**Background**

We make pneumatic components for machine builders. Many of them clamp, push, lift or eject work in spaces too short for a standard air cylinder. They want a compact double-acting cylinder with 40 mm bore and 30 mm stroke, delivered ready to connect. We plan 50,000 a year.

**Goals**

- Thrust of 628 N at 0.5 MPa, for 440 N of clamping or a 32 kg load on the machine's own guide.
- Speed up to 500 mm/s, adjustable at the cylinder separately for each direction.
- An electrical signal at each end of the stroke, adjustable from outside, whichever side of the body is left free.
- Five million double strokes between seal changes, and seals that a fitter can renew with hand tools.
- Works cost of about €12 without flow controls and sensors.

**Constraints**

- Air at 0.05 to 1.0 MPa; the bare cylinder must stand 1.5 MPa at proof.
- 20 N across the rod, at the tip of its attachment.
- Body at most 60 mm wide and 80 mm long. With the rod in, at most 120 mm long over the attachment and 90 mm high over the flow controls, cables not counted.
- At most 500 g complete.
- Mounting by either end face: M6 screws on a 40 mm square, 10 mm of thread.
- Rod end: M8 internal thread, with an M8 attachment that clamps a plate up to 20 mm thick.
- Ports for R 1/8 fittings; 1/4 inch air tube.
- Signals at 24 V DC on one four-pin M12 plug.
- Indoors, 5 to 50 °C, with oil mist and dust. Supply air is filtered and dry.

We have sheet-metal work, die casting, plastics moulding, machining, grinding, surface treatment, welding and assembly. Suppliers cover forgings, extrusions, sintered parts, seals, fasteners, fittings and electronics.

**Design reasoning**

**Thrust is easy, stopping is not**

A 40 mm bore has 1,257 mm² of area, so 0.5 MPa gives 628 N. Lifting 32 kg takes 314 N and clamping takes 440 N, which leaves room for friction. With a 16 mm rod the other side has 1,056 mm² and pulls 528 N.

The ends of the stroke are harder. At 500 mm/s, 32 kg carries 4 J. A rubber bumper squeezed by 2 mm would have to average 2.6 kN (4 J plus 628 N over 2 mm, divided by 2 mm). I don't trust a pad inside this bore to do that five million times. A machine with such a load needs its own shock absorber anyway, so I use plain metal stops and limit each blow to 0.26 J.

With an estimated stop stiffness of 100 kN/mm and full thrust at 1 MPa, the peak is 1,256 + √(1,256² + 2 × 100,000 × 260) ≈ 8,580 N. I carry on with 8.5 kN, which is within the doubt about the stiffness. That sizes the whole load path. Thrust at proof pressure is only 1,900 N.

**One body, one joint**

The first layout I consider is a plain tube between two covers on tie rods. The mounting screws already take the corners, so the rods move to the middle of the sides. With 3 mm walls and M5 nuts the width is 40 + 6 + 13 = 59 mm, just inside the limit, but there are two covers, four rods and their nuts to pay for.

The second is a profile bored right through, with a cover and retaining ring at each end. A copy of the front joint takes 9.4 mm up to the far side of its O-ring, and a solid wall takes 10 mm, so the body would be about as long, at 75 mm. But it needs another cover, ring, O-ring and machined seat, and has another place to leak.

I choose a blind bore, 65.5 mm deep, with a 10 mm rear wall in one piece with the tube. The price is about 84 cm³ of aluminium bored to chips, and a relief at the blind end for the hone to run out. The cost aim decides for fewer pieces.

The piston's blows set the wall's thickness. A thin wall dishes, and through its 1 mm blend it bends the barrel, which is only 3.4 mm thick there. At 4 mm I estimate 199 N·mm on each millimetre of rim. With 18 MPa of straight pull, and a factor of 1.25 for the blend, that makes (6 × 199 / 3.4² + 18) × 1.25 ≈ 150 MPa per blow, against a yield of about 170. In fatigue it is too much: it swings by ±75 MPa, and aluminium 6063-T6 bears about ±70 even with no mean load and no hard anodising. At 10 mm the rim gets 42 N·mm, which makes 50 MPa, or ±25. Should hard anodising halve what the metal bears, about ±31 is left under that mean load. The extra 6 mm weighs 38 g.

The length is then 16.7 mm to the piston's front stop, 18.5 mm of piston, 30.3 mm of travel and 10 mm of wall: 75.5 mm. The extra 0.3 mm of travel keeps the stroke above 30 mm when five turned lengths vary by ±0.05 mm.

**The profile does most of the work**

Before the small cuts the body holds about 94 cm³. In steel that is some 740 g, over the limit by itself; in aluminium it is about 255 g. At 50,000 a year an extrusion die pays, so 6063-T6 comes with its outside finished: a 48 mm core, corner lobes out to 52 mm, and two switch slots on each of the four sides.

The ports need a ridge. Between the core's face and the relieved bore there are only 3.4 mm, while an R 1/8 fitting can need 7.4 mm of thread. The ridge top is 31 mm from the axis, which allows a port 9.8 mm deep with 0.6 mm of floor left over the front relief. The 4 mm airways start in the port floors. At 500 mm/s the larger side pushes air through at 1,257 × 500 / 12.6 ≈ 50 m/s, far below the speed of sound.

The bore is honed to 40.05 mm and hard anodised to 40.025 mm for the sake of seal life. Around the front airway it opens to 41.2 mm, so the piston seal, 41.1 mm across when free to spread, passes the hole's edge unharmed during assembly.

**Closing the front**

A screwed cover would compete with the mounting screws for the end face. A DIN 472 ring needs only a groove, and a fitter can remove it with pliers. The collar sits 0.5 mm below the tube's face, so the cylinder can be bolted up by that end. Air presses its flange against the ring, with 0.3 mm free behind it so that the ring always takes the load. Allowing for the ring's gap, the groove wall has about 149 mm² in contact: 57 MPa at 8.5 kN.

The collar is 6061-T6, turned in one chucking so that the rod's bearing, the seal groove and the spigot share an axis. A die casting would still need all those cuts. I leave out a bearing bush because the machine guides the load. With the rod out, clearance lets the collar take the side load alone: 20 N acts 76.5 mm ahead of a 10 mm bearing, so its front edge carries 20 × 76.5 / 10 + 20 ≈ 170 N.

**Rod and piston**

The rod is C45 bar, turned, ground and hard chromed. Stainless steel costs more and would still want a hard surface. A nut behind the piston would need locking against every blow, so I rivet the rod's 10 mm tenon into a 60 degree countersink instead. The head is 14 mm across and takes each outward blow: 113 MPa on its 75 mm² of projected area, and 8,500 / (π × 10 × 3.44) ≈ 79 MPa in shear. 
The M8 stud is more highly stressed. With a loosely held plate, its threads would see 8,500 / 36.6 = 232 MPa at every full outward blow: ±116 MPa, where a rolled M8 bears about ±50. So the outer nut is a full-height one, to be tightened to 24 N·m with a second spanner on the rod's flats. That clamps the plate with about 24 / (0.2 × 0.008) = 15,000 N, and still with over 10 kN if friction takes 30% of it. Even with an aluminium plate the stud then feels only about a third of each blow, ±39 MPa. The clamping itself puts 410 MPa on it, hence class 8.8.

The piston is turned from 6061-T6. Its 37 mm tail strikes the rear wall near the rim, where the wall bends least. If the tail sealed there, 0.05 MPa would act only on the 216 mm² outside it and give 11 N, so a slot across the tail lets air into its hollow middle too, for at least 43 N.

**Signals, air and fittings**

The rod may turn, so a cam on it is a poor trigger for a limit switch. A magnet ring on the piston works through the aluminium wall on two bought switches, which slide along the slots. Their leads are tied in a coil and end in one moulded M12 plug: pin 4 for rod out, pin 2 for rod in.

Each port gets a bought elbow that throttles the exhaust. A straight fitting would send the tube upwards and break the height limit. The elbows swivel. They are delivered facing each other with less than 7 mm between their buttons, so they must be swung aside before the tubes go in; turned sideways they stay within the body's width.

The stud stands 33 mm out of the rod: the 4 mm lock nut, a 20 mm plate and the 6.8 mm outer nut take 30.8 mm.

**Assembly and service**

The piston is riveted to the rod, then gets its magnet and seal. This group slides greased into the tube. The collar follows with its rod seal and O-ring, then the ring, stud, nuts, elbows, and switches with their plug. For new seals, the stud and ring come off and everything draws out forwards. All three are nitrile, which suits the oil mist, and the rod seal has a scraper lip against dust.

**Check against the brief**

- Bore and stroke: met, 40 mm and 30.3 mm nominal.
- Thrust, 440 N clamping and 32 kg: met at 0.5 MPa, from the areas.
- 500 mm/s: to be tested through the elbows. **Missed together with 32 kg.** At 0.26 J a stop, 32 kg may arrive at 125 mm/s, 13 kg at 195 mm/s and 1.9 kg at 500 mm/s. Beyond that the machine needs its own stop. I must ask the buyer whether that will do, so this stays open.
- Speed setting each way, and signals from any free side: met, by a throttle at each port and two slots on each side.
- Lowest pressure: to be tested, since seal friction and the elbows' check seals decide it. Such elbows are commonly rated from 0.1 MPa, so their maker must confirm 0.05 MPa, or I need others.
- 1.0 MPa and proof: the rear wall sees about 3 and 5 MPa (0.75 p r²/t²); both to be tested, proof without the elbows, which are rated to 1 MPa.
- Side load: 170 N at the bearing edge; wear to be tested.
- Size: met, with a body 52 mm wide and 75.5 mm long, 115.5 mm over the stud and 81.6 mm over the knobs.
- Mass: not yet shown. I estimate about 470 g, only 6% under the limit, so all parts must be weighed.
- Mounting, rod end, plate, ports, air tube and plug: met, with 10 mm of M6 thread on a 40 mm square at both ends, M8, 30.8 mm used of 33 mm of stud, Rp 1/8, 1/4 inch and four pins. For mounting by the rear face, the leads must leave through the slots' mouths, with the rod-in switch turned end for end.
- Hand-tool service: met. Five million strokes: the stud and the uncut rear blend bear them in the sums above, but the blend with its cuts, the ring groove's shoulder and the piston's web must still be worked out in fatigue. All are to be tested, as are the seals and the surroundings.
- Cost: not costed; prices and machining times must still be set against €12. The blind body, single ring and riveted rod serve it.

Three places worry me most. Only 0.85 mm of metal separates the ring groove from the switch slots, and the shoulder in front of it is 2 mm thick, where DIN 472 gives 3.8 mm. The blend at the rear wall and the stud's threads hold in fatigue by my sums, but these rest on the estimated stiffness of the stops, and the stud also relies on its nut being tightened as told. The sum for the blend also leaves out the rear port, which leaves 0.6 mm of floor there, the rear airway, which cuts into it, and the switch slots, which thin the barrel there from 3.4 to 2.5 mm. I must redo it with these cuts; if it or the shoulder fails, 4.5 mm of length is free for a thicker wall or a deeper ring, though as wall it would add about 29 g, nearly all that the mass limit leaves. All three need endurance tests, and I won't release the cylinder before they pass.

design.py (build123d, millimetres) builds the pieces and their assembly, and ends with product, the parts list, where each made piece names the folder of its shop programs. Its other words: bodies: what moves as one, the first standing still; joins: how the copies of a body hold; joints: a tree, each at 0 in the pose drawn; holds_by: the pair that keeps a setting, or hand, or load; flexible: thin and springy; stops: copies that meet at the end of a range; couples: gears, screws, belts and cables; cables: drawn only; order: each copy with the way it comes from, and how far; show: about six seconds of the product at work; set: formed after fitting; tube: a soft hose that may be pinched shut; in_place: wound, tied or threaded where it sits; yearly: how many are made in a year; spec: the ratings, loads, sizes and flows of such a product; drives: what moves each axis; tools: tool points with their payload. Part 1 of 2:

FILE: design.py
"""Compact air cylinder, 40 mm bore and 30 mm stroke, with two speed controllers and a pair of position switches on one plug."""

from math import cos, pi, radians, sin, sqrt, tan

from build123d import *


# Round pieces lie along their own z, front face at z = 0; depths count rearward from that face.
BORE = 40
STROKE = 30
TRAVEL = STROKE + 0.3  # between the stops, so that five turned lengths of +-0.05 leave 30 to 31
EDGE = 0.3  # broken edges
LEAD_IN = 0.5  # chamfers where pieces enter each other
RAMP_ANGLE = 30  # slopes that a seal passes

# Cylinder tube
TUBE_LENGTH = 75.5
TUBE_WIDTH = 52
CORE_WIDTH = 48
LOBE_FOOT = 15.5
RIDGE_HEIGHT = 5
RIDGE_WIDTH = 15
RIDGE_FOOT = 16
PROFILE_RADIUS = 0.4
SLOT_D = 4.3  # takes switches for the 4 mm round slot (C-slot)
SLOT_MOUTH = 3.2
SLOT_ACROSS = 12.4
SLOT_OUT = 22
MOUNT_PITCH = 40  # four M6 x 1 in each end face
MOUNT_D = 6
MOUNT_THREAD_PITCH = 1
MOUNT_VOID_D = 4.6  # extruded right through
MOUNT_CORE_D = 5  # drilled true to the bore
MOUNT_CORE_DEPTH = 14
MOUNT_DEPTH = 11.5  # 10 of full thread and the tap's lead
MOUNT_SINK_D = 7
HONED_D = BORE + 0.05  # 25 um of hard anodising bring it to 40 H9
REAR_WALL = 10  # in one piece with the tube, and stiff enough to spare the barrel from bending at each blow
REAR_WALL_BLEND = 1  # takes the piston's blows into the barrel
BORE_DEPTH = TUBE_LENGTH - REAR_WALL
SEAT_D = 42
SEAT_DEPTH = 6.35
RAMP_MOUTH_D = BORE + 1
RING_DEPTH = 2
RING_GROOVE_D = 44.5  # DIN 472, 42 x 1.75
RING_GROOVE_WIDTH = 1.85
PORT_D = 9.728
PORT_PITCH = 0.907
PORT_CORE_D = 8.6
PORT_FULL_THREAD = 7.4  # takes the longest R 1/8 that ISO 7-1 allows
PORT_TAP_DEPTH = PORT_FULL_THREAD + 1  # with the lead of a form F bottoming tap
PORT_DEPTH = PORT_TAP_DEPTH + 1.4
PORT_SINK_D = 10.6
FRONT_PORT = 12.5
REAR_PORT = BORE_DEPTH - 3.5
AIRWAY_D = 4  # passes the exhaust of 500 mm/s
AIRWAY_OFFSET = 1.2  # behind the collar's spigot in front, and behind the piston seal's travel at the rear
FRONT_AIRWAY = FRONT_PORT + AIRWAY_OFFSET
REAR_AIRWAY = REAR_PORT + AIRWAY_OFFSET
RELIEF_D = 41.2  # wider than the piston seal, which so goes in and out clear of the front airway's edge
RELIEF_RAMP = (RELIEF_D - HONED_D) / 2 / tan(radians(RAMP_ANGLE))
RELIEF_FROM = FRONT_AIRWAY - AIRWAY_D / 2 - EDGE
RELIEF_TO = FRONT_AIRWAY + AIRWAY_D / 2 + EDGE
RUN_OUT_FROM = BORE_DEPTH - 3.5  # a second relief, wholly behind the piston seal's groove, in which the hone runs out
LOBE_RADIUS = (TUBE_WIDTH - MOUNT_PITCH) / 2
AXIS_HEIGHT = TUBE_WIDTH / 2
RIDGE_TOP = TUBE_WIDTH / 2 + RIDGE_HEIGHT

# Retaining ring, DIN 472 42 x 1.75 as seated: 4.1 wide at the back, 5.9 at the eyes
RING_THICKNESS = 1.75
RING_INNER_D = 38.3
RING_OFFSET = 1
RING_EYE_RADIUS = 19.1
RING_EYE_ANGLE = 28
RING_GAP_ANGLE = 22
RING_EYE_D = 5.5
RING_HOLE_D = 2.5
RING_CLOCK = -42

# Collar
COLLAR_DEPTH = 0.5
COLLAR_LENGTH = 16.2
BOSS_D = 28
BOSS_LENGTH = RING_DEPTH + RING_THICKNESS - COLLAR_DEPTH  # the air holds the flange against the retaining ring
BOSS_BLEND = 1
FLANGE_D = SEAT_D - 0.1  # clearance in the seat
FLANGE_PLAY = 0.3  # to the seat's shoulder: four lengths of +-0.05 and the anodising leave 0.06 at least, so the ring always seats
FLANGE_END = SEAT_DEPTH - FLANGE_PLAY - COLLAR_DEPTH
FLANGE_CHAMFER = 0.2  # clears the tool's radius in the seat's corner
SPIGOT_D = BORE - 0.1  # clearance in the anodised bore
SPIGOT_END = 10.2
NOSE_D = 24  # leaves the front port open to the piston's face
BEARING_D = 16
SEAL_MOUTH_D = 20
ROD_GROOVE_D = 23
ROD_GROOVE_FROM = 1.2
ROD_GROOVE_WIDTH = 4.5
ROD_SEAL_LENGTH = 5.3
ROD_SEAL_ROOT = 3.3
LIP_PRESS = 0.3  # how far a lip stands into what it seals on
GASKET_BORE = 37.5
GASKET_CORD = 1.5
GASKET_GROOVE_D = 37.6
GASKET_GROOVE_FROM = 6.9
GASKET_GROOVE_WIDTH = 2

# Piston
PISTON_D = BORE - 0.2  # running clearance
PISTON_DEPTH = COLLAR_DEPTH + COLLAR_LENGTH
PISTON_LENGTH = BORE_DEPTH - TRAVEL - PISTON_DEPTH
PISTON_WEB = 6.5
PISTON_RECESS_D = 27
PISTON_TAIL_D = 37  # strikes the rear wall near its rim, where it hardly bends
PISTON_TAIL_LENGTH = 2
AIR_SLOT_WIDTH, AIR_SLOT_DEPTH = 5, 0.8
PISTON_HOLE_D = 10
PISTON_GROOVE_D = 32
MAGNET_GROOVE_FROM = 5.8  # at each stop the magnet is within 1.2 of a switch's sensor
MAGNET_GROOVE_WIDTH = 3.2
SEAL_GROOVE_FROM = 10.2
SEAL_GROOVE_WIDTH = 3.8
MAGNET_D = 39
MAGNET_WIDTH = 3
MAGNET_SLIT = 0.5
PISTON_SEAL_WIDTH = 3.2
PISTON_SEAL_PRESS = 0.4
PISTON_SEAL_STRETCH = 0.2

# Piston rod
ROD_D = BEARING_D - 0.08  # ground size; 20 um of chrome bring it to 16 f8
ROD_STANDOUT = 7  # when drawn in
ROD_LENGTH = ROD_STANDOUT + TRAVEL + PISTON_DEPTH
ROD_RAMP = 1.5
FLATS_WIDTH = 14
FLATS_LENGTH = 6
ROD_THREAD_D = 8  # M8 x 1.25
ROD_THREAD_PITCH = 1.25
ROD_THREAD_DEPTH = 13
ROD_TAP_DEPTH = ROD_THREAD_DEPTH + 2
ROD_CORE_D = 6.8
ROD_DRILL_DEPTH = 19
DRILL_ANGLE = 140
TENON_D = PISTON_HOLE_D + 0.03  # pressed into the piston
RIVET_HEAD_D = 14
RIVET_HEAD_ANGLE = 60  # a deep countersunk head, which takes the blow at the end of every outward stroke
RIVET_HEAD_SLOPE = tan(radians(RIVET_HEAD_ANGLE / 2))
RIVET_HEAD_HEIGHT = (RIVET_HEAD_D - TENON_D) / 2 / RIVET_HEAD_SLOPE
ROD_CLOCK = 20

# Stud and nuts
STUD_LENGTH = 46
STUD_CHAMFER = 1
STUD_CUP_D, STUD_CUP_DEPTH = 4.5, 0.6
NUT_FLATS = 13
NUT_HEIGHT = 4
CLAMP_NUT_HEIGHT = 6.8  # full height, to clamp harder than the blows pull
NUT_CLOCKS = (-25, -15)
NUT_GAP = 4  # the first nut locks the stud; the second runs free until it clamps the machine's part in this gap, at 24 N m

# Speed controller: heights from the ridge, lengths of the socket from the stem's axis
STEM_FOOT = -5.2
HEX_FLATS = 13
HEX_CORNER_D = 14.2
HEX_FROM, HEX_TO = 1.7, 8
STEM_CLOCK = 10
ELBOW_D = 12.4
ELBOW_FROM, ELBOW_TO = 9.7, 19
SPINDLE_D = 9.4
SPINDLE_GROOVE_D = 7.9
SWIVEL_CORD = 1
SWIVEL_SEALS = (11.3, 17.4)
CHECK_BORE = 7
GUIDE_D = 6
GUIDE_SHANK_D = 4.6
GUIDE_HEAD_D = 8
GUIDE_BEAD_D = 8.6
GUIDE_BEAD_FROM, GUIDE_TOP = 21, 22
GUIDE_THREAD_FROM, GUIDE_THREAD_TO = 15.5, 18.3
CHECK_SEAL_FROM, CHECK_SEAL_TO = 0.8, 3.8
CHECK_SEAL_BORE = 4
NEEDLE_D = 3.5  # M3.5 x 0.35
NEEDLE_PITCH = 0.35
NEEDLE_FLATS = 2.5
NEEDLE_SEAT = 5
NEEDLE_SEAT_D = 2.5
NEEDLE_TOP = 20
NEEDLE_SEAL_AT = 10.6
NEEDLE_CORD = 0.8
NEEDLE_GROOVE_D = 2.2
NEEDLE_TURNS = 10
NEEDLE_OPEN = 6  # turns, as set
KNOB_D = 11
KNOB_RIB_D = 12
KNOB_RIBS = 6
KNOB_RIB_WIDTH = 3.8
KNOB_TONGUE = 2.2
KNOB_SLIT_WIDTH, KNOB_SLIT_HEIGHT = 0.5, 2.8
KNOB_DIAL_D = 8
KNOB_POINTER = (2.2, 0.6, 0.8)
KNOB_TOP = 24.5
SOCKET_HEIGHT = 14.5
SOCKET_D = 11
SOCKET_NECK_D = 8
SOCKET_FROM, SOCKET_TO = 6.5, 19
AIR_TUBE_D = 6.35  # 1/4 inch tube
CARTRIDGE_D = 9.2
TUBE_SEAL_FROM, GRIP_FROM = 10.6, 13.2
CLAW_ROOT, BUTTON_CATCH = 15.2, 17.6
CLAWS = 6
BUTTON_D = 10.8
BUTTON_SLEEVE_D = 8
BUTTON_FROM, BUTTON_TO = 19.9, 21.5

# Switches and their leads
SWITCH_D = 4
SWITCH_LENGTH = 22
SWITCH_RIB_WIDTH = 2.8
SWITCH_RIB_TOP = 1.9
SWITCH_SCREW_D = 2.5
SWITCH_SCREW_LENGTH = 4.8
SWITCH_SCREW_TIP_D = 1.5
SWITCH_SCREW_AT = 2.8
SWITCH_LAMP_AT = 17
SWITCH_BOARD = (2.8, 15.5, 0.5)
SWITCH_BOARD_FROM = 4.8
SWITCH_CHIP = (1.6, 2.4, 0.7)  # magnetoresistive sensor
SWITCH_CHIP_AT = 6.2
SWITCH_LAMP = (1.6, 2.4, SWITCH_RIB_TOP)
OUT_SWITCH = 19
IN_SWITCH = 47.5
SWITCH_HEIGHT = AXIS_HEIGHT + SLOT_OUT + sqrt(SLOT_D**2 - SLOT_MOUTH**2) / 2 - sqrt(SWITCH_D**2 - SLOT_MOUTH**2) / 2  # jacked up against the slot's lips
SWITCH_SCREW_TIP = AXIS_HEIGHT + SLOT_OUT - sqrt(SLOT_D**2 - SWITCH_SCREW_TIP_D**2) / 2
LEAD_D = 2.7
TIE_AT = (1.5, 101, 47)
TIE_WAY = (-0.2, 1, -0.35)
TURNS = (((89, 10), (60, 12), (39, 17)), ((24, 16), (10, 17)))  # of each lead: angle about the tie, and radius
TURN_WIDTH, TURN_POINTS = 28, 8
STRANDS = ((120, 60, None, 180), (-60, 0, -120))  # where each lead passes through the tie: six strands round one in the middle
TIE_WIDTH = 2.5
TIE_THICKNESS = 1
TAG_SIZE = (24, 16, 0.2)
TAG_TAIL_WIDTH, TAG_TAIL_LENGTH = 4, 11
TAG_ANGLE, TAG_TWIST = 29, 38
CLIP_D, CLIP_LENGTH = 4.2, 5
CLIP_LEG = (3.6, 0.8)
CLIP_MOUTH = 2
CLIPS = ((1, 0.5, 15), (2, 0.61, -115))  # on the first lead: turn, share of it, and where the legs point
PLUG_BOOT_D, PLUG_BOOT_LENGTH = 10.5, 15
PLUG_GRIP_D, PLUG_GRIP_LENGTH = 14.5, 17
PLUG_NUT_LENGTH = 5
PLUG_FLUTES = 24
PLUG_THREAD_D, PLUG_THREAD_LENGTH = 12, 9  # M12 x 1, A-coded, IEC 61076-2-101
PLUG_INSERT_D = 10
PLUG_PINS, PLUG_PIN_CIRCLE = 4, 5
PLUG_PIN_D, PLUG_PIN_LENGTH, PLUG_PIN_ROOT = 1, 12, 6
PLUG_SOCKET_D, PLUG_SOCKET_DEPTH = 8.4, 8
PLUG_RIM_D = PLUG_INSERT_D + 0.6
PLUG_ENTRY_PITCH = 3.2  # both leads enter the one boot
PLUG_AT = (-4.5, 113.5)
PLUG_HEADING, PLUG_SLOPE = 25, 45
PLUG_NUT_FROM = PLUG_BOOT_LENGTH + PLUG_GRIP_LENGTH
PLUG_THREAD_FROM = PLUG_NUT_FROM + PLUG_NUT_LENGTH
PLUG_LENGTH = PLUG_THREAD_FROM + PLUG_THREAD_LENGTH + 1

UP = (Align.CENTER, Align.CENTER, Align.MIN)
DOWN = (Align.CENTER, Align.CENTER, Align.MAX)


def half_section(*points):
    """A sketch to revolve about z, from (diameter, z) corners."""
    with BuildSketch(Plane.XZ) as sketch:
        Polygon(*[(d / 2, z) for d, z in points], align=None)
    return sketch.sketch


def band(inner_d, outer_d, z0, z1):
    """The half section of a plain ring or groove."""
    return half_section((inner_d, z0), (outer_d, z0), (outer_d, z1), (inner_d, z1))


def rims(part, d, *heights):
    """The circular edges of one diameter at these heights."""
    return [e for e in part.edges().filter_by(GeomType.CIRCLE) if abs(2 * e.radius - d) < 1e-3 and any(abs(e.arc_center.Z - z) < 1e-3 for z in heights)]


def tube_profile():
    """The outside of the extrusion: a square core, four lobes, the port ridge and eight switch slots."""
    core, outer = CORE_WIDTH / 2, TUBE_WIDTH / 2
    crest = LOBE_FOOT + outer - core
    with BuildSketch() as lobe:
        Polygon((LOBE_FOOT, LOBE_FOOT), (core, LOBE_FOOT), (outer, crest), (outer, outer), (crest, outer), (LOBE_FOOT, core), align=None)
        fillet(lobe.vertices().sort_by_distance((0, 0, 0))[-1], LOBE_RADIUS)
    with BuildSketch() as slots:
        with Locations((-SLOT_ACROSS, SLOT_OUT), (SLOT_ACROSS, SLOT_OUT)):
            Circle(SLOT_D / 2)
            Rectangle(SLOT_MOUTH, SLOT_D, align=(Align.CENTER, Align.MIN))
    with BuildSketch() as profile:
        Rectangle(CORE_WIDTH, CORE_WIDTH)
        with PolarLocations(0, 4):
            add(lobe.sketch)
        Polygon((-RIDGE_FOOT / 2, core), (RIDGE_FOOT / 2, core), (RIDGE_WIDTH / 2, RIDGE_TOP), (-RIDGE_WIDTH / 2, RIDGE_TOP), align=None)
        fillet([v for v in profile.vertices() if min(abs(v.X), abs(v.Y)) < MOUNT_PITCH / 2 - 1], PROFILE_RADIUS)
        with PolarLocations(0, 4):
            add(slots.sketch, mode=Mode.SUBTRACT)
        fillet([v for v in profile.vertices() if abs(abs(min(abs(v.X), abs(v.Y)) - SLOT_ACROSS) - SLOT_MOUTH / 2) < 1e-3], EDGE)
    return profile.sketch


def make_cylinder_tube():
    rear = -TUBE_LENGTH
    with BuildPart() as tube:
        extrude(tube_profile(), amount=-TUBE_LENGTH)
        # Blind bore: the collar's seat, the piston seal's ramp, the relief at the front airway, the barrel, and the hone's run-out
        revolve(half_section(
            (0, 0), (SEAT_D + 2 * EDGE, 0), (SEAT_D, -EDGE), (SEAT_D, -SEAT_DEPTH),
            (RAMP_MOUTH_D, -SEAT_DEPTH), (HONED_D, -SEAT_DEPTH - (RAMP_MOUTH_D - HONED_D) / 2 / tan(radians(RAMP_ANGLE))),
            (HONED_D, RELIEF_RAMP - RELIEF_FROM), (RELIEF_D, -RELIEF_FROM), (RELIEF_D, -RELIEF_TO), (HONED_D, -RELIEF_TO - RELIEF_RAMP),
            (HONED_D, RELIEF_RAMP - RUN_OUT_FROM), (RELIEF_D, -RUN_OUT_FROM), (RELIEF_D, -BORE_DEPTH), (0, -BORE_DEPTH)), Axis.Z, mode=Mode.SUBTRACT)
        fillet(rims(tube, RELIEF_D, -BORE_DEPTH), REAR_WALL_BLEND)
        revolve(band(BORE, RING_GROOVE_D, -RING_DEPTH - RING_GROOVE_WIDTH, -RING_DEPTH), Axis.Z, mode=Mode.SUBTRACT)
        # Mounting holes
        with GridLocations(MOUNT_PITCH, MOUNT_PITCH, 2, 2):
            Hole(MOUNT_VOID_D / 2)
        with Locations(Plane.XY, Plane((0, 0, rear), z_dir=(0, 0, -1))):
            with GridLocations(MOUNT_PITCH, MOUNT_PITCH, 2, 2):
                Hole(MOUNT_CORE_D / 2, MOUNT_CORE_DEPTH)
                CounterSinkHole(MOUNT_D / 2, MOUNT_SINK_D / 2, MOUNT_DEPTH, 90)
        # Ports, and the airways from their floors into the bore
        for port, airway in ((FRONT_PORT, FRONT_AIRWAY), (REAR_PORT, REAR_AIRWAY)):
            with Locations(Plane((0, RIDGE_TOP, -port), z_dir=(0, 1, 0))):
                CounterSinkHole(PORT_D / 2, PORT_SINK_D / 2, PORT_TAP_DEPTH, 90)
                Hole(PORT_CORE_D / 2, PORT_DEPTH)
            with Locations(Plane((0, RIDGE_TOP, -airway), z_dir=(0, 1, 0))):
                Hole(AIRWAY_D / 2, RIDGE_TOP)
    return tube.part


def make_collar():
    with BuildPart() as collar:
        revolve(half_section(
            (BEARING_D, 0), (BOSS_D, 0), (BOSS_D, -BOSS_LENGTH), (FLANGE_D, -BOSS_LENGTH), (FLANGE_D, -FLANGE_END), (SPIGOT_D, -FLANGE_END),
            (SPIGOT_D, -SPIGOT_END), (NOSE_D, -SPIGOT_END), (NOSE_D, -COLLAR_LENGTH), (BEARING_D, -COLLAR_LENGTH)), Axis.Z)
        revolve(band(GASKET_GROOVE_D, SEAT_D, -GASKET_GROOVE_FROM - GASKET_GROOVE_WIDTH, -GASKET_GROOVE_FROM), Axis.Z, mode=Mode.SUBTRACT)
        Hole(SEAL_MOUTH_D / 2, ROD_GROOVE_FROM)
        revolve(band(0, ROD_GROOVE_D, -ROD_GROOVE_FROM - ROD_GROOVE_WIDTH, -ROD_GROOVE_FROM), Axis.Z, mode=Mode.SUBTRACT)
        chamfer(rims(collar, BOSS_D, 0) + rims(collar, SEAL_MOUTH_D, 0) + rims(collar, FLANGE_D, -BOSS_LENGTH), EDGE)
        chamfer(rims(collar, FLANGE_D, -FLANGE_END), FLANGE_CHAMFER)
        fillet(rims(collar, BOSS_D, -BOSS_LENGTH), BOSS_BLEND)
        chamfer(rims(collar, SPIGOT_D, -SPIGOT_END) + rims(collar, NOSE_D, -COLLAR_LENGTH) + rims(collar, BEARING_D, -COLLAR_LENGTH), LEAD_IN)
    return collar.part


def make_piston():
    tail = -PISTON_LENGTH + PISTON_TAIL_LENGTH
    with BuildPart() as piston:
        revolve(half_section(
            (PISTON_HOLE_D, 0), (PISTON_D, 0), (PISTON_D, tail), (PISTON_TAIL_D, tail), (PISTON_TAIL_D, -PISTON_LENGTH),
            (PISTON_RECESS_D, -PISTON_LENGTH), (PISTON_RECESS_D, -PISTON_WEB), (PISTON_HOLE_D, -PISTON_WEB)), Axis.Z)
        for start, width in ((MAGNET_GROOVE_FROM, MAGNET_GROOVE_WIDTH), (SEAL_GROOVE_FROM, SEAL_GROOVE_WIDTH)):
            revolve(band(PISTON_GROOVE_D, BORE, -start - width, -start), Axis.Z, mode=Mode.SUBTRACT)
        with Locations(Plane((0, 0, -PISTON_WEB), z_dir=(0, 0, -1))):
            CounterSinkHole(PISTON_HOLE_D / 2, RIVET_HEAD_D / 2, PISTON_WEB, RIVET_HEAD_ANGLE)
        chamfer(rims(piston, PISTON_D, 0, tail) + rims(piston, PISTON_HOLE_D, 0), LEAD_IN)
        chamfer(rims(piston, PISTON_TAIL_D, -PISTON_LENGTH) + rims(piston, PISTON_RECESS_D, -PISTON_LENGTH), EDGE)
        # The slot lets air into the recess while the tail rests on the rear wall
        with Locations((0, 0, -PISTON_LENGTH)):
            Box(PISTON_D, AIR_SLOT_WIDTH, AIR_SLOT_DEPTH, align=UP, mode=Mode.SUBTRACT)
    return piston.part


def tenon_length():
    """The rod's tenon before riveting: through the piston's web, and the metal for the head."""
    rise = (RIVET_HEAD_D - TENON_D) / 2
    head = pi * rise * RIVET_HEAD_HEIGHT * (TENON_D / 2 + rise / 3)
    lead_in = pi * EDGE**2 * (TENON_D / 2 - EDGE / 3)
    return PISTON_WEB + (head + lead_in) / (pi * TENON_D**2 / 4)


def make_piston_rod(riveted=True):
    end = -ROD_LENGTH - (PISTON_WEB if riveted else tenon_length())
    slope = tan(radians(RAMP_ANGLE))
    with BuildPart() as rod:
        revolve(half_section((0, 0), (ROD_D - 2 * ROD_RAMP * slope, 0), (ROD_D, -ROD_RAMP), (ROD_D, -ROD_LENGTH), (TENON_D, -ROD_LENGTH), (TENON_D, end), (0, end)), Axis.Z)
        if riveted:
            revolve(half_section((TENON_D, end), (RIVET_HEAD_D, end), (TENON_D, end + RIVET_HEAD_HEIGHT)), Axis.Z)
        else:
            chamfer(rims(rod, TENON_D, end), EDGE)
        # Tapped end
        CounterSinkHole(ROD_THREAD_D / 2, ROD_THREAD_D / 2 + EDGE, ROD_TAP_DEPTH, 90)
        point = ROD_CORE_D / 2 / tan(radians(DRILL_ANGLE / 2))
        revolve(half_section((0, 0), (ROD_CORE_D, 0), (ROD_CORE_D, -ROD_DRILL_DEPTH), (0, -ROD_DRILL_DEPTH - point)), Axis.Z, mode=Mode.SUBTRACT)
        # Spanner flats, which run out in ramps for the rod seal
        with BuildSketch(Plane.YZ):
            Polygon((FLATS_WIDTH / 2, 0), (FLATS_WIDTH / 2, -FLATS_LENGTH), (ROD_D, -FLATS_LENGTH - (ROD_D - FLATS_WIDTH / 2) / slope), (ROD_D, 0), align=None)
            mirror(about=Plane.YZ)
        extrude(amount=ROD_D, both=True, mode=Mode.SUBTRACT)
    return rod.part


def make_retaining_ring():
    eyes = [(RING_EYE_RADIUS * cos(radians(a)), RING_EYE_RADIUS * sin(radians(a))) for a in (-RING_EYE_ANGLE, RING_EYE_ANGLE)]
    gap = RING_GROOVE_D * tan(radians(RING_GAP_ANGLE))
    with BuildPart() as ring:
        with BuildSketch():
            Circle(RING_GROOVE_D / 2)
            with Locations((RING_OFFSET, 0)):
                Circle(RING_INNER_D / 2, mode=Mode.SUBTRACT)
            Polygon((0, 0), (RING_GROOVE_D, -gap), (RING_GROOVE_D, gap), align=None, mode=Mode.SUBTRACT)
            with Locations(*eyes):
                Circle(RING_EYE_D / 2)
                Circle(RING_HOLE_D / 2, mode=Mode.SUBTRACT)
        extrude(amount=-RING_THICKNESS)
    return ring.part


def make_rod_seal():
    """A scraper lip in front and a U that opens toward the pressure, at its free size."""
    scraper, inner_lip, outer_lip = BEARING_D - LIP_PRESS, BEARING_D - 2 * LIP_PRESS, ROD_GROOVE_D + 2 * LIP_PRESS
    nose, waist, back, middle = SEAL_MOUTH_D - 0.2, BEARING_D + 0.4, ROD_GROOVE_D - 0.4, (BEARING_D + ROD_GROOVE_D) / 2
    with BuildPart() as seal:
        revolve(half_section(
            (scraper, -EDGE), (scraper + 2, -EDGE), (nose, -EDGE - LEAD_IN), (nose, -ROD_GROOVE_FROM), (back, -ROD_GROOVE_FROM), (back, -ROD_SEAL_ROOT),
            (outer_lip, EDGE - ROD_SEAL_LENGTH), (outer_lip - 1.5, -ROD_SEAL_LENGTH), (middle + 0.9, -ROD_SEAL_ROOT), (middle - 0.9, -ROD_SEAL_ROOT),
            (inner_lip + 1.5, -ROD_SEAL_LENGTH), (inner_lip, EDGE - ROD_SEAL_LENGTH), (waist, -ROD_SEAL_ROOT), (waist, -ROD_GROOVE_FROM), (scraper, -2 * EDGE)), Axis.Z)
    return seal.part


def make_piston_seal():
    """Crowned, for both directions, at its free size"""
    side, bore, crown = PISTON_SEAL_WIDTH / 2, PISTON_GROOVE_D - 2 * PISTON_SEAL_STRETCH, BORE + 2 * PISTON_SEAL_PRESS
    shoulder = crown - PISTON_SEAL_WIDTH
    with BuildPart() as seal:
        revolve(half_section(
            (bore, LEAD_IN - side), (bore + 2 * LEAD_IN, -side), (shoulder, -side), (crown, -side / 4),
            (crown, side / 4), (shoulder, side), (bore + 2 * LEAD_IN, side), (bore, side - LEAD_IN)), Axis.Z)
    return seal.part


def make_o_ring(bore, cord):
    with BuildPart() as ring:
        Torus((bore + cord) / 2, cord / 2)
    return ring.part


def make_tube_gasket():
    return make_o_ring(GASKET_BORE, GASKET_CORD)


def make_magnet():
    with BuildPart() as magnet:
        revolve(band(PISTON_GROOVE_D, MAGNET_D, -MAGNET_WIDTH / 2, MAGNET_WIDTH / 2), Axis.Z)
        with Locations((0, -MAGNET_D / 2, 0)):
            Box(MAGNET_SLIT, MAGNET_D / 2, MAGNET_WIDTH, mode=Mode.SUBTRACT)
    return magnet.part


def make_stud():
    with BuildPart() as stud:
        Cylinder(ROD_THREAD_D / 2, STUD_LENGTH, align=DOWN)
        chamfer(stud.edges().filter_by(GeomType.CIRCLE), STUD_CHAMFER)
        revolve(half_section((0, 0), (STUD_CUP_D, 0), (0, -STUD_CUP_DEPTH)), Axis.Z, mode=Mode.SUBTRACT)
    return stud.part


def make_nut(height):
    corners = NUT_FLATS / cos(radians(30))
    with BuildPart() as nut:
        with BuildSketch():
            RegularPolygon(corners / 2, 6)
        extrude(amount=height)
        revolve(half_section((ROD_THREAD_D, 0), (NUT_FLATS - 0.2, 0), (corners + 0.2, 0.7), (corners + 0.2, height - 0.7), (NUT_FLATS - 0.2, height), (ROD_THREAD_D, height)), Axis.Z, mode=Mode.INTERSECT)
    return nut.part


def make_lock_nut():
    return make_nut(NUT_HEIGHT)


def make_clamp_nut():
    return make_nut(CLAMP_NUT_HEIGHT)


def make_controller_stem():
    with BuildPart() as stem:
        with BuildSketch(Plane.XY.offset(HEX_FROM)):
            RegularPolygon(HEX_FLATS / 2, 6, major_radius=False)
        extrude(amount=HEX_TO - HEX_FROM)
        revolve(half_section((0, HEX_FROM), (ELBOW_D, HEX_FROM), (HEX_CORNER_D, HEX_FROM + LEAD_IN), (HEX_CORNER_D, HEX_TO - LEAD_IN), (ELBOW_D, HEX_TO), (0, HEX_TO)), Axis.Z, mode=Mode.INTERSECT)
        revolve(band(0, PORT_D, STEM_FOOT, HEX_FROM), Axis.Z)  # R 1/8
        chamfer(rims(stem, PORT_D, STEM_FOOT), LEAD_IN)
        revolve(band(0, ELBOW_D, HEX_TO, ELBOW_FROM), Axis.Z)
        chamfer(rims(stem, ELBOW_D, ELBOW_FROM), EDGE)
        # Spindle for the elbow: two seal grooves, the gallery between them, and the bead that the elbow snaps over
        revolve(band(0, SPINDLE_D, ELBOW_FROM, ELBOW_TO), Axis.Z)
        revolve(band(0, SPINDLE_D + 0.8, ELBOW_TO - LEAD_IN, ELBOW_TO), Axis.Z)
        for middle, width in ((SWIVEL_SEALS[0], 1.4), (SOCKET_HEIGHT, 3), (SWIVEL_SEALS[1], 1.4)):
            revolve(band(SPINDLE_GROOVE_D, ELBOW_D, middle - width / 2, middle + width / 2), Axis.Z, mode=Mode.SUBTRACT)
        Hole(GUIDE_D / 2)
        revolve(band(0, CHECK_BORE, STEM_FOOT, ELBOW_FROM - 1), Axis.Z, mode=Mode.SUBTRACT)
        with Locations((0, 0, SOCKET_HEIGHT)), PolarLocations(0, 2, 0, 180):
            Cylinder(1.4, ELBOW_D, rotation=(90, 0, 0), mode=Mode.SUBTRACT)
    return stem.part


def make_needle_guide():
    """Pressed into the stem: the needle's seat below, its thread above, the knob's bead on top"""
    with BuildPart() as guide:
        revolve(half_section(
            (NEEDLE_SEAT_D, 0), (GUIDE_SHANK_D, 0), (GUIDE_SHANK_D, CHECK_SEAL_FROM), (CHECK_SEAL_BORE, CHECK_SEAL_FROM), (CHECK_SEAL_BORE, CHECK_SEAL_TO),
            (5.6, CHECK_SEAL_TO), (5.6, NEEDLE_SEAT), (GUIDE_SHANK_D, NEEDLE_SEAT), (GUIDE_SHANK_D, 16.2), (GUIDE_D, 16.2), (GUIDE_D, ELBOW_TO),
            (GUIDE_HEAD_D, ELBOW_TO), (GUIDE_HEAD_D, GUIDE_BEAD_FROM), (GUIDE_BEAD_D, GUIDE_BEAD_FROM), (GUIDE_HEAD_D, GUIDE_TOP), (5, GUIDE_TOP),
            (5, GUIDE_THREAD_TO), (NEEDLE_D, GUIDE_THREAD_TO), (NEEDLE_D, NEEDLE_SEAT), (NEEDLE_SEAT_D, NEEDLE_SEAT)), Axis.Z)
        with Locations((0, 0, NEEDLE_SEAT + 2)):
            Cylinder(1.3, GUIDE_D, rotation=(90, 0, 0), mode=Mode.SUBTRACT)
    return guide.part


def make_needle():
    """Its heights are those of the shut valve. Its flats slide in the knob, so that the knob doesn't rise"""
    low, high = NEEDLE_SEAL_AT - 0.55, NEEDLE_SEAL_AT + 0.55
    with BuildPart() as needle:
        revolve(half_section(
            (0, NEEDLE_SEAT - 2), (1, NEEDLE_SEAT - 2), (NEEDLE_SEAT_D, NEEDLE_SEAT), (2.8, NEEDLE_SEAT), (2.8, 9.2), (NEEDLE_D - 0.1, 9.2), (NEEDLE_D - 0.1, low),
            (NEEDLE_GROOVE_D, low), (NEEDLE_GROOVE_D, high), (NEEDLE_D - 0.1, high), (NEEDLE_D - 0.1, 12), (NEEDLE_D, 12), (NEEDLE_D, NEEDLE_TOP), (0, NEEDLE_TOP)), Axis.Z)
        with Locations((0, 0, NEEDLE_TOP)), GridLocations(NEEDLE_FLATS + 1, 0, 2, 1):
            Box(1, NEEDLE_D, 5.5, align=DOWN, mode=Mode.SUBTRACT)
    return needle.part


def make_check_seal():
    """A U that opens toward the cylinder: air goes in past its lip, and out through the needle only"""
    with BuildPart() as seal:
        revolve(half_section(
            (CHECK_SEAL_BORE - 0.2, CHECK_SEAL_FROM), (4.9, CHECK_SEAL_FROM), (5.2, 2.6), (6.4, 1), (CHECK_BORE + 0.2, 1.2), (6, CHECK_SEAL_TO), (CHECK_SEAL_BORE - 0.2, CHECK_SEAL_TO)), Axis.Z)
    return seal.part


def make_swivel_seal():
    return make_o_ring(SPINDLE_GROOVE_D - 0.1, SWIVEL_CORD)


def make_needle_seal():
    return make_o_ring(NEEDLE_GROOVE_D - 0.1, NEEDLE_CORD)


def make_knob():
    skirt, ceiling = ELBOW_TO + 0.1, NEEDLE_TOP + NEEDLE_TURNS * NEEDLE_PITCH
    with BuildPart() as knob:
        with BuildSketch(Plane.XY.offset(skirt)):
            Circle(KNOB_D / 2)
        extrude(amount=KNOB_TOP - skirt)
        with BuildSketch(Plane.XY.offset(skirt + 0.8)):
            with PolarLocations(KNOB_D / 2 - 0.6, KNOB_RIBS):
                Trapezoid(KNOB_RIB_WIDTH, (KNOB_RIB_D - KNOB_D) / 2 + 0.6, 50, rotation=-90, align=(Align.CENTER, Align.MIN))
        extrude(amount=KNOB_TOP - skirt - 0.8)
        revolve(half_section((KNOB_D - LEAD_IN, KNOB_TOP), (KNOB_RIB_D + 1, KNOB_TOP), (KNOB_RIB_D + 1, KNOB_TOP - 0.7)), Axis.Z, mode=Mode.SUBTRACT)
        revolve(band(KNOB_DIAL_D, KNOB_DIAL_D + 0.8, KNOB_TOP - 0.2, KNOB_TOP), Axis.Z, mode=Mode.SUBTRACT)
        with Locations((KNOB_RIB_D / 2, 0, KNOB_TOP + 0.1)):
            Box(*KNOB_POINTER, align=(Align.MAX, Align.CENTER, Align.MAX))
        # Hollow, with a ledge under the guide's bead and a boss that drives the needle
        revolve(half_section((0, skirt), (GUIDE_HEAD_D + 0.1, skirt), (GUIDE_HEAD_D + 0.1, GUIDE_BEAD_FROM - 0.05), (GUIDE_BEAD_D + 0.2, GUIDE_BEAD_FROM - 0.05), (GUIDE_BEAD_D + 0.2, GUIDE_TOP), (0, GUIDE_TOP)), Axis.Z, mode=Mode.SUBTRACT)
        revolve(band(0, 4.8, GUIDE_THREAD_TO + 0.1, GUIDE_TOP), Axis.Z)
        with BuildSketch(Plane.XY.offset(GUIDE_THREAD_TO)):
            Circle(NEEDLE_D / 2 + 0.05)
            Rectangle(NEEDLE_FLATS + 0.1, 2 * NEEDLE_D, mode=Mode.INTERSECT)
        extrude(amount=ceiling - GUIDE_THREAD_TO, mode=Mode.SUBTRACT)
        # Slits that free the two snap tongues
        with Locations((0, 0, skirt)), GridLocations(KNOB_TONGUE, KNOB_D, 2, 2):
            Box(KNOB_SLIT_WIDTH, 4, KNOB_SLIT_HEIGHT, align=UP, mode=Mode.SUBTRACT)
    return knob.part


def make_elbow():
    socket = Plane((0, 0, SOCKET_HEIGHT), z_dir=(0, 1, 0))
    with BuildPart() as elbow:
        revolve(band(0, ELBOW_D, ELBOW_FROM, ELBOW_TO), Axis.Z)
        chamfer(rims(elbow, ELBOW_D, ELBOW_FROM, ELBOW_TO), EDGE)
        with BuildSketch(socket):
            Circle(SOCKET_NECK_D / 2)
        extrude(amount=SOCKET_FROM)
        with BuildSketch(socket.offset(SOCKET_FROM)):
            Circle(SOCKET_D / 2)
        extrude(amount=SOCKET_TO - SOCKET_FROM)
        fillet([e for e in elbow.edges().filter_by(GeomType.CIRCLE) if abs(2 * e.radius - SOCKET_D) < 1e-3], PROFILE_RADIUS)
        # Swivel bore, airway, tube stop and the cartridge's seat
        Hole(SPINDLE_D / 2 + 0.05)
        revolve(band(0, SPINDLE_D + 1, ELBOW_TO - LEAD_IN - 0.05, ELBOW_TO), Axis.Z, mode=Mode.SUBTRACT)
        for d, start in ((3.6, 0), (AIR_TUBE_D + 0.15, SOCKET_FROM + 1.5), (CARTRIDGE_D, TUBE_SEAL_FROM)):
            with BuildSketch(socket.offset(start)):
                Circle(d / 2)
            extrude(amount=SOCKET_TO - start, mode=Mode.SUBTRACT)
    return elbow.part


def make_tube_seal():
    """Its lip closes on the air tube"""
    with BuildPart() as seal:
        revolve(half_section((7, TUBE_SEAL_FROM), (CARTRIDGE_D + 0.6, TUBE_SEAL_FROM), (CARTRIDGE_D + 0.6, GRIP_FROM), (7, GRIP_FROM), (AIR_TUBE_D - 0.45, TUBE_SEAL_FROM + 0.8)), Axis.Z)
    return seal.part


def make_tube_grip():
    """A stainless sleeve with a rim at the socket's mouth."""
    mouth = SOCKET_TO + EDGE
    with BuildPart() as grip:
        revolve(half_section(
            (8.6, GRIP_FROM), (CARTRIDGE_D, GRIP_FROM), (CARTRIDGE_D, SOCKET_TO), (10.2, SOCKET_TO), (10.2, mouth), (BUTTON_SLEEVE_D + 0.1, mouth),
            (BUTTON_SLEEVE_D + 0.1, BUTTON_CATCH), (8.7, BUTTON_CATCH), (8.7, CLAW_ROOT + 0.4), (AIR_TUBE_D - 0.2, GRIP_FROM + 0.9),
            (AIR_TUBE_D - 0.2, GRIP_FROM + 0.6), (8.6, CLAW_ROOT)), Axis.Z)
        with Locations((0, 0, GRIP_FROM)), PolarLocations(0, CLAWS // 2, 0, 180):
            Box(8, 0.4, 2.4, align=UP, mode=Mode.SUBTRACT)
    return grip.part


def make_release_button():
    with BuildPart() as button:
        revolve(half_section(
            (AIR_TUBE_D + 0.15, CLAW_ROOT), (7, CLAW_ROOT), (8.6, BUTTON_CATCH - 0.6), (8.6, BUTTON_CATCH), (BUTTON_SLEEVE_D, BUTTON_CATCH), (BUTTON_SLEEVE_D, BUTTON_FROM),
            (BUTTON_D, BUTTON_FROM), (BUTTON_D, BUTTON_TO), (AIR_TUBE_D + 0.15, BUTTON_TO)), Axis.Z)
        fillet(rims(button, BUTTON_D, BUTTON_TO), LEAD_IN)
        chamfer(rims(button, AIR_TUBE_D + 0.15, BUTTON_TO), 0.2)
    return button.part


def make_switch_board():
    """The sensor looks down at the magnet, and the lamp stands on top"""
    with BuildPart() as board:
        with Locations((0, SWITCH_BOARD_FROM, 0)):
            Box(*SWITCH_BOARD, align=(Align.CENTER, Align.MIN, Align.MAX))
        with Locations((0, SWITCH_CHIP_AT, -SWITCH_BOARD[2])):
            Box(*SWITCH_CHIP, align=DOWN)
    return board.part


def make_switch():
    """Along y from its front end, potted round its board."""
    with BuildPart() as switch:
        with BuildSketch(Plane.XZ):
            Circle(SWITCH_D / 2)
            with Locations((0, SWITCH_RIB_TOP)):
                Rectangle(SWITCH_D, SWITCH_D, align=(Align.CENTER, Align.MIN), mode=Mode.SUBTRACT)
            Rectangle(SWITCH_RIB_WIDTH, SWITCH_RIB_TOP, align=(Align.CENTER, Align.MIN))
        extrude(amount=-SWITCH_LENGTH)
        with Locations((0, SWITCH_SCREW_AT, 0)):
            Hole(SWITCH_SCREW_D / 2)
        with Locations((0, SWITCH_LAMP_AT, SWITCH_RIB_TOP)):
            Box(*SWITCH_LAMP, align=DOWN, mode=Mode.SUBTRACT)
        add(make_switch_board(), mode=Mode.SUBTRACT)
    return switch.part


def make_switch_lamp():
    with BuildPart() as lamp:
        Box(*SWITCH_LAMP, align=DOWN)
    return lamp.part


def make_switch_screw():
    """Slotted, standing on its tip."""
    with BuildPart() as screw:
        Cylinder(SWITCH_SCREW_D / 2, SWITCH_SCREW_LENGTH, align=UP)
        chamfer(rims(screw, SWITCH_SCREW_D, 0), (SWITCH_SCREW_D - SWITCH_SCREW_TIP_D) / 2)
        chamfer(rims(screw, SWITCH_SCREW_D, SWITCH_SCREW_LENGTH), 0.2)
        with Locations((0, 0, SWITCH_SCREW_LENGTH)):
            Box(SWITCH_SCREW_D, 0.4, 0.8, align=DOWN, mode=Mode.SUBTRACT)
    return screw.part


def make_plug_body():
    """Along z from the leads' entry: boot, grip and the keyed insert."""
    with BuildPart() as plug:
        revolve(half_section(
            (0, 0), (PLUG_BOOT_D - 1.5, 0), (PLUG_BOOT_D - 0.5, LEAD_IN), (PLUG_BOOT_D, PLUG_BOOT_LENGTH - 1.5), (PLUG_GRIP_D - 1, PLUG_BOOT_LENGTH), (PLUG_GRIP_D - 1, PLUG_NUT_FROM - 4),
            (PLUG_GRIP_D, PLUG_NUT_FROM - 3), (PLUG_GRIP_D, PLUG_NUT_FROM), (PLUG_INSERT_D, PLUG_NUT_FROM), (PLUG_INSERT_D, PLUG_LENGTH - 1),
            (PLUG_RIM_D, PLUG_LENGTH - 1), (PLUG_RIM_D, PLUG_LENGTH), (0, PLUG_LENGTH)), Axis.Z)
        with BuildSketch(Plane.XY.offset(PLUG_LENGTH)):
            Circle(PLUG_SOCKET_D / 2)
            with Locations((0, PLUG_SOCKET_D / 2)):
                Circle(0.8, mode=Mode.SUBTRACT)
        extrude(amount=-PLUG_SOCKET_DEPTH, mode=Mode.SUBTRACT)
        with Locations((0, 0, PLUG_LENGTH - PLUG_SOCKET_DEPTH)), PolarLocations(PLUG_PIN_CIRCLE / 2, PLUG_PINS, 180 / PLUG_PINS):
            Cylinder(PLUG_PIN_D / 2, PLUG_PIN_ROOT, align=DOWN, mode=Mode.SUBTRACT)
    return plug.part


def make_plug_coupling():
    with BuildPart() as coupling:
        revolve(band(PLUG_INSERT_D + 0.1, PLUG_GRIP_D, PLUG_NUT_FROM, PLUG_THREAD_FROM), Axis.Z)
        with Locations((0, 0, PLUG_NUT_FROM)), PolarLocations(PLUG_GRIP_D / 2, PLUG_FLUTES, 180 / PLUG_FLUTES):
            Cylinder(0.4, PLUG_NUT_LENGTH, align=UP, mode=Mode.SUBTRACT)
        revolve(band(PLUG_INSERT_D + 0.1, PLUG_THREAD_D, PLUG_THREAD_FROM, PLUG_LENGTH - 1), Axis.Z)
        chamfer(rims(coupling, PLUG_THREAD_D, PLUG_LENGTH - 1), LEAD_IN)
    return coupling.part


def make_plug_pin():
    with BuildPart() as pin:
        Cylinder(PLUG_PIN_D / 2, PLUG_PIN_LENGTH, align=UP)
        chamfer(rims(pin, PLUG_PIN_D, PLUG_PIN_LENGTH), EDGE)
    return pin.part


def make_cable_tie():
    inner = 3 * LEAD_D
    with BuildPart() as tie:
        revolve(band(inner, inner + 2 * TIE_THICKNESS, -TIE_WIDTH / 2, TIE_WIDTH / 2), Axis.Z)
        with Locations((0, inner / 2 + 2, 0)):
            Box(4.5, 3.6, 4.5)
    return tie.part


def make_lead_tag():
    """A curled clear flag whose narrow tail is folded round the lead, which runs along z."""
    length, width, thickness = TAG_SIZE
    inner = LEAD_D / 2 + 0.2
    with BuildPart() as tag:
        with BuildSketch(Plane.YZ.offset(inner)):
            Rectangle(thickness, TAG_TAIL_WIDTH)
        with BuildSketch(Plane.YZ.offset(TAG_TAIL_LENGTH)):
            Rectangle(thickness, width, rotation=TAG_TWIST)
        with BuildSketch(Plane.YZ.offset(length)):
            Rectangle(thickness, width)
        loft()
        revolve(band(2 * inner, 2 * (inner + thickness), -TAG_TAIL_WIDTH / 2 - 0.1, TAG_TAIL_WIDTH / 2 + 0.1), Axis.Z)
    return tag.part


def make_lead_clip():
    """Snapped on a lead, which runs along z. Its legs can hold the lead in a switch slot."""
    with BuildPart() as clip:
        with BuildSketch():
            Circle(CLIP_D / 2)
            with GridLocations(0, CLIP_MOUTH + CLIP_LEG[1], 1, 2):
                Rectangle(*CLIP_LEG, align=(Align.MIN, Align.CENTER))
            Circle(LEAD_D / 2, mode=Mode.SUBTRACT)
            Rectangle(CLIP_D, CLIP_MOUTH, align=(Align.MIN, Align.CENTER), mode=Mode.SUBTRACT)
        extrude(amount=CLIP_LENGTH / 2, both=True)
    return clip.part


def on_axis(depth, clock=0):
    """A round piece's place: its front face so far behind the tube's, turned by clock as seen from the front."""
    return Location((0, depth, AXIS_HEIGHT), (90, 0, 0)) * Rot(0, 0, clock)


def on_port(port, swivel=0, height=0):
    return Location((0, port, AXIS_HEIGHT + RIDGE_TOP + height), (0, 0, swivel))


ROD_FACE = -ROD_STANDOUT - TRAVEL
PISTON_SEAL_AT = PISTON_DEPTH + SEAL_GROOVE_FROM + SEAL_GROOVE_WIDTH / 2
STUD_TIP = ROD_FACE - STUD_LENGTH + ROD_THREAD_DEPTH
CONTROLLERS = ((FRONT_PORT, 0), (REAR_PORT, 187))  # port, and where the socket points
SOCKETS = [on_port(port, swivel, SOCKET_HEIGHT) * Rot(-90, 0, 0) for port, swivel in CONTROLLERS]
SWITCHES = ((-SLOT_ACROSS, OUT_SWITCH), (SLOT_ACROSS, IN_SWITCH))
PLUG_HEIGHT = PLUG_LENGTH * sin(radians(PLUG_SLOPE)) + PLUG_RIM_D / 2 * cos(radians(PLUG_SLOPE))
PLUG_PLACE = Location((*PLUG_AT, PLUG_HEIGHT), (0, 0, PLUG_HEADING)) * Rot(-90 - PLUG_SLOPE, 0, 0)

# The leads are coiled, and their turns fan out from the tie
TIE = Plane(TIE_AT, x_dir=Vector(TIE_WAY).cross(Vector(0, 0, 1)), z_dir=TIE_WAY)


def fan(angle):
    return TIE.x_dir * cos(radians(angle)) - TIE.y_dir * sin(radians(angle))


def turn_point(lead, turn, share):
    """Place and heading on one turn of a lead, from share 0 to 1."""
    angle, radius = TURNS[lead][turn]
    start, end = (TIE.origin if a is None else TIE.origin + fan(a) * LEAD_D for a in STRANDS[lead][turn:turn + 2])
    a = 2 * pi * share
    half_width = min(radius, TURN_WIDTH / 2)
    place = start + (end - start) * share + fan(angle) * radius * (1 - cos(a)) + TIE.z_dir * half_width * sin(a)
    return place, (fan(angle) * radius * sin(a) + TIE.z_dir * half_width * cos(a)).normalized()


def lead_way(lead):
    x, front = SWITCHES[lead]
    rearward, turns = Vector(0, 1, 0), len(TURNS[lead])
    way = [(Vector(x, y, SWITCH_HEIGHT - 0.15), rearward) for y in sorted({front + SWITCH_LENGTH, TUBE_LENGTH})]
    way += [turn_point(lead, turn, k / TURN_POINTS) for turn in range(turns) for k in range(TURN_POINTS)]
    boot = Plane(PLUG_PLACE)
    way += [turn_point(lead, turns - 1, 1), (boot.origin + boot.x_dir * (lead - 0.5) * PLUG_ENTRY_PITCH, boot.z_dir)]
    return [["tube", list(place), list(heading)] for place, heading in way]


def on_lead(lead, turn, share, angle):
    """The place of a piece round a lead, with its x toward that angle about the tie."""
    place, heading = turn_point(lead, turn, share)
    return Plane(place, x_dir=fan(angle) - heading * fan(angle).dot(heading), z_dir=heading).location

if __name__ == "__main__":
    nut, stem, guide, needle, knob, elbow = make_lock_nut(), make_controller_stem(), make_needle_guide(), make_needle(), make_knob(), make_elbow()
    check_seal, swivel_seal, needle_seal = make_check_seal(), make_swivel_seal(), make_needle_seal()
    tube_seal, grip, button = make_tube_seal(), make_tube_grip(), make_release_button()
    switch, board, lamp, screw = make_switch(), make_switch_board(), make_switch_lamp(), make_switch_screw()
    pin, clip = make_plug_pin(), make_lead_clip()
    lift = NEEDLE_OPEN * NEEDLE_PITCH
    assembly = Compound(children=[
        on_axis(0) * make_cylinder_tube(),  # Cylinder tube-1
        on_axis(COLLAR_DEPTH) * make_collar(),  # Collar-1
        on_axis(COLLAR_DEPTH) * make_rod_seal(),  # Rod seal-1
        on_axis(COLLAR_DEPTH + GASKET_GROOVE_FROM + GASKET_GROOVE_WIDTH / 2) * make_tube_gasket(),  # Tube gasket-1
        on_axis(RING_DEPTH, RING_CLOCK) * make_retaining_ring(),  # Retaining ring-1
        on_axis(ROD_FACE, ROD_CLOCK) * make_piston_rod(),  # Piston rod-1
        on_axis(PISTON_DEPTH) * make_piston(),  # Piston-1
        on_axis(PISTON_DEPTH + MAGNET_GROOVE_FROM + MAGNET_GROOVE_WIDTH / 2) * make_magnet(),  # Magnet-1
        on_axis(PISTON_SEAL_AT) * make_piston_seal(),  # Piston seal-1
        on_axis(STUD_TIP) * make_stud(),  # Stud-1
        on_axis(ROD_FACE, NUT_CLOCKS[0]) * nut,  # Lock nut-1
        on_axis(ROD_FACE - NUT_HEIGHT - NUT_GAP, NUT_CLOCKS[1]) * make_clamp_nut(),  # Clamp nut-1
        *[on_port(port, STEM_CLOCK) * stem for port, _ in CONTROLLERS],  # Controller stem
        *[on_port(port) * guide for port, _ in CONTROLLERS],  # Needle guide
        *[on_port(port) * check_seal for port, _ in CONTROLLERS],  # Check seal
        *[on_port(port, 0, z) * swivel_seal for port, _ in CONTROLLERS for z in SWIVEL_SEALS],  # Swivel seal
        *[on_port(port, 0, lift) * needle for port, _ in CONTROLLERS],  # Needle
        *[on_port(port, 0, lift + NEEDLE_SEAL_AT) * needle_seal for port, _ in CONTROLLERS],  # Needle seal
        *[on_port(port) * knob for port, _ in CONTROLLERS],  # Knob
        *[on_port(port, swivel) * elbow for port, swivel in CONTROLLERS],  # Elbow
        *[place * tube_seal for place in SOCKETS],  # Tube seal
        *[place * grip for place in SOCKETS],  # Tube grip
        *[place * button for place in SOCKETS],  # Release button
        *[Location((x, y, SWITCH_HEIGHT)) * switch for x, y in SWITCHES],  # Switch
        *[Location((x, y, SWITCH_HEIGHT)) * board for x, y in SWITCHES],  # Switch board
        *[Location((x, y + SWITCH_LAMP_AT, SWITCH_HEIGHT + SWITCH_RIB_TOP)) * lamp for x, y in SWITCHES],  # Switch lamp
        *[Location((x, y + SWITCH_SCREW_AT, SWITCH_SCREW_TIP)) * screw for x, y in SWITCHES],  # Switch screw
        PLUG_PLACE * make_plug_body(),  # Plug body-1
        PLUG_PLACE * make_plug_coupling(),  # Plug coupling-1
        *[PLUG_PLACE * Pos(0, 0, PLUG_LENGTH - PLUG_SOCKET_DEPTH - PLUG_PIN_ROOT) * spot * pin for spot in PolarLocations(PLUG_PIN_CIRCLE / 2, PLUG_PINS, 180 / PLUG_PINS)],  # Plug pin
        TIE.location * make_cable_tie(),  # Cable tie-1
        on_lead(1, 1, 0.5, TAG_ANGLE) * make_lead_tag(),  # Lead tag-1
        *[on_lead(0, *spot) * clip for spot in CLIPS],  # Lead clip
    ])

CONTROLLER = "speed controller AS2201F-01-07SA, meter-out elbow, R1/8 with thread sealant to 1/4 inch tube, 1 MPa"
SENSOR = "solid-state magnetic switch for the 4 mm round slot, of a Balluff BMF twin set, 24 V DC 40 mA, 3-wire PNP, IP67"
PLUG = "M12 plug, 4 pins, A-coded, 24 V 2 A, moulded on both leads of the twin set"


def thread(male, d, pitch, start, end):
    return {"male": male, "d": d, "pitch": pitch, "from": start, "to": end}


def controller_copies(n):
    parts = ("Controller stem", "Needle guide", "Check seal", "Needle", "Needle seal", "Knob", "Elbow", "Tube seal", "Tube grip", "Release button")
    return [f"{part}-{n}" for part in parts] + [f"Swivel seal-{2 * n - 1}", f"Swivel seal-{2 * n}"]


PINS = [f"Plug pin-{k + 1}" for k in range(PLUG_PINS)]
ENDS = (("front", 1, FRONT_PORT), ("rear", 2, REAR_PORT))
FRONT, REAR, ABOVE = [0, -1, 0], [0, 1, 0], [0, 0, 1]
SHUT, WIDE_OPEN = -360 * NEEDLE_OPEN, 360 * (NEEDLE_TURNS - NEEDLE_OPEN)
PORT_HEIGHT = AXIS_HEIGHT + RIDGE_TOP

product = {
    "name": "Compact pneumatic cylinder, 40 mm bore, 30 mm stroke",
    "yearly": 50000,
    "pieces": {
        "Cylinder tube": {"folder": "cylinder_tube", "material": "aluminium 6063-T6", "finish": "anodised aluminium"},
        "Collar": {"folder": "collar", "material": "aluminium 6061-T6", "finish": "anodised aluminium"},
        "Piston": {"folder": "piston", "material": "aluminium 6061-T6", "finish": "aluminium"},
        "Piston rod": {"folder": "piston_rod", "material": "steel C45", "finish": "chrome", "set": True, "threads": [thread(False, ROD_THREAD_D, ROD_THREAD_PITCH, [0, 0, 0], [0, 0, -ROD_TAP_DEPTH])]},
        "Retaining ring": {"bought": "internal retaining ring DIN 472 42x1.75", "material": "spring steel", "finish": "blackened steel", "flexible": True},
        "Rod seal": {"bought": "rod lip seal with scraper 16x23x5 NBR", "material": "rubber NBR", "finish": "black rubber"},
        "Piston seal": {"bought": "double-acting piston seal 40x32x3.2 NBR", "material": "rubber NBR", "finish": "black rubber"},
        "Tube gasket": {"bought": f"ORING {GASKET_BORE}x{GASKET_CORD}", "material": "rubber NBR", "finish": "black rubber"},
        "Magnet": {"bought": "split magnet ring 39x32x3, rubber-bonded ferrite, magnetised along its axis", "material": "rubber NBR", "finish": "#4a3228 plastic", "grams": 4.2},  # ferrite powder in nitrile
        "Stud": {"bought": f"ROD M8x{STUD_LENGTH}", "finish": "blackened steel"},  # class 8.8
        "Lock nut": {"bought": "ISO4035 M8", "finish": "zinc steel"},
        "Clamp nut": {"bought": "ISO4032 M8", "finish": "zinc steel"},
        "Controller stem": {"bought": CONTROLLER, "material": "brass C360", "finish": "nickel", "threads": [thread(True, PORT_D, PORT_PITCH, [0, 0, HEX_FROM], [0, 0, STEM_FOOT])]},
        "Needle guide": {"bought": CONTROLLER, "material": "brass C360", "finish": "nickel", "threads": [thread(False, NEEDLE_D, NEEDLE_PITCH, [0, 0, GUIDE_THREAD_TO], [0, 0, GUIDE_THREAD_FROM])]},
        "Needle": {"bought": CONTROLLER, "material": "PBT-GF30", "finish": "#d8d8cc plastic", "threads": [thread(True, NEEDLE_D, NEEDLE_PITCH, [0, 0, NEEDLE_TOP], [0, 0, 12])]},
        "Needle seal": {"bought": CONTROLLER, "material": "rubber NBR", "finish": "black rubber"},
        "Check seal": {"bought": CONTROLLER, "material": "rubber NBR", "finish": "black rubber"},
        "Swivel seal": {"bought": CONTROLLER, "material": "rubber NBR", "finish": "black rubber"},
        "Knob": {"bought": CONTROLLER, "material": "acetal (POM)", "finish": "#b4b6a6 plastic"},
        "Elbow": {"bought": CONTROLLER, "material": "PBT-GF30", "finish": "#dcddd0 plastic"},
        "Tube seal": {"bought": CONTROLLER, "material": "rubber NBR", "finish": "black rubber"},
        "Tube grip": {"bought": CONTROLLER, "material": "stainless steel 304", "finish": "stainless steel"},
        "Release button": {"bought": CONTROLLER, "material": "acetal (POM)", "finish": "#f8560f plastic"},
        "Switch": {"bought": SENSOR, "material": "PBT-GF30", "finish": "#2e2e2c plastic", "threads": [thread(False, SWITCH_SCREW_D, 0.45, [0, SWITCH_SCREW_AT, SWITCH_RIB_TOP], [0, SWITCH_SCREW_AT, -SWITCH_D / 2])]},
        "Switch board": {"bought": SENSOR, "material": "FR4", "finish": "green plastic"},
        "Switch lamp": {"bought": SENSOR, "material": "PC", "finish": "#4a2420 plastic"},
        "Switch screw": {"bought": SENSOR, "material": "stainless steel 304", "finish": "stainless steel", "threads": [thread(True, SWITCH_SCREW_D, 0.45, [0, 0, SWITCH_SCREW_LENGTH], [0, 0, 0])]},
        "Plug body": {"bought": PLUG, "material": "PVC", "finish": "black plastic"},
        "Plug coupling": {"bought": PLUG, "material": "brass C360", "finish": "nickel"},
        "Plug pin": {"bought": PLUG, "material": "brass C360", "finish": "brass"},
        "Cable tie": {"bought": "cable tie 2.5 x 100", "material": "PA6", "finish": "black plastic", "flexible": True},
        "Lead clip": {"bought": "cable clip for the 4 mm round slot", "material": "acetal (POM)", "finish": "black plastic", "flexible": True},
        "Lead tag": {"bought": "self-adhesive flag label for cables", "material": "PET", "finish": "clear", "flexible": True},
    },
    "bodies": {
        "tube": ["Cylinder tube-1"],
        "piston seal": ["Piston seal-1"],  # it slides with the piston, which can turn inside it
        "rod": ["Piston rod-1", "Piston-1", "Magnet-1", "Stud-1", "Lock nut-1", "Clamp nut-1"],
        **{f"{end} elbow": [f"Elbow-{n}", f"Tube seal-{n}", f"Tube grip-{n}", f"Release button-{n}"] for end, n, _ in ENDS},
        **{f"{end} knob": [f"Knob-{n}"] for end, n, _ in ENDS},
        **{f"{end} needle": [f"Needle-{n}", f"Needle seal-{n}"] for end, n, _ in ENDS},
    },
    "joins": [
        ["Piston rod-1", "Piston-1", "stake"],
        *[[f"Tube grip-{n}", f"Elbow-{n}", "press"] for n in (1, 2)],
        *[[f"Switch lamp-{n}", f"Switch-{n}", "glue"] for n in (1, 2)],  # potted in the switch's resin
        *[[copy, "Plug body-1", "press"] for copy in PINS],  # barbed, and moulded over
    ],
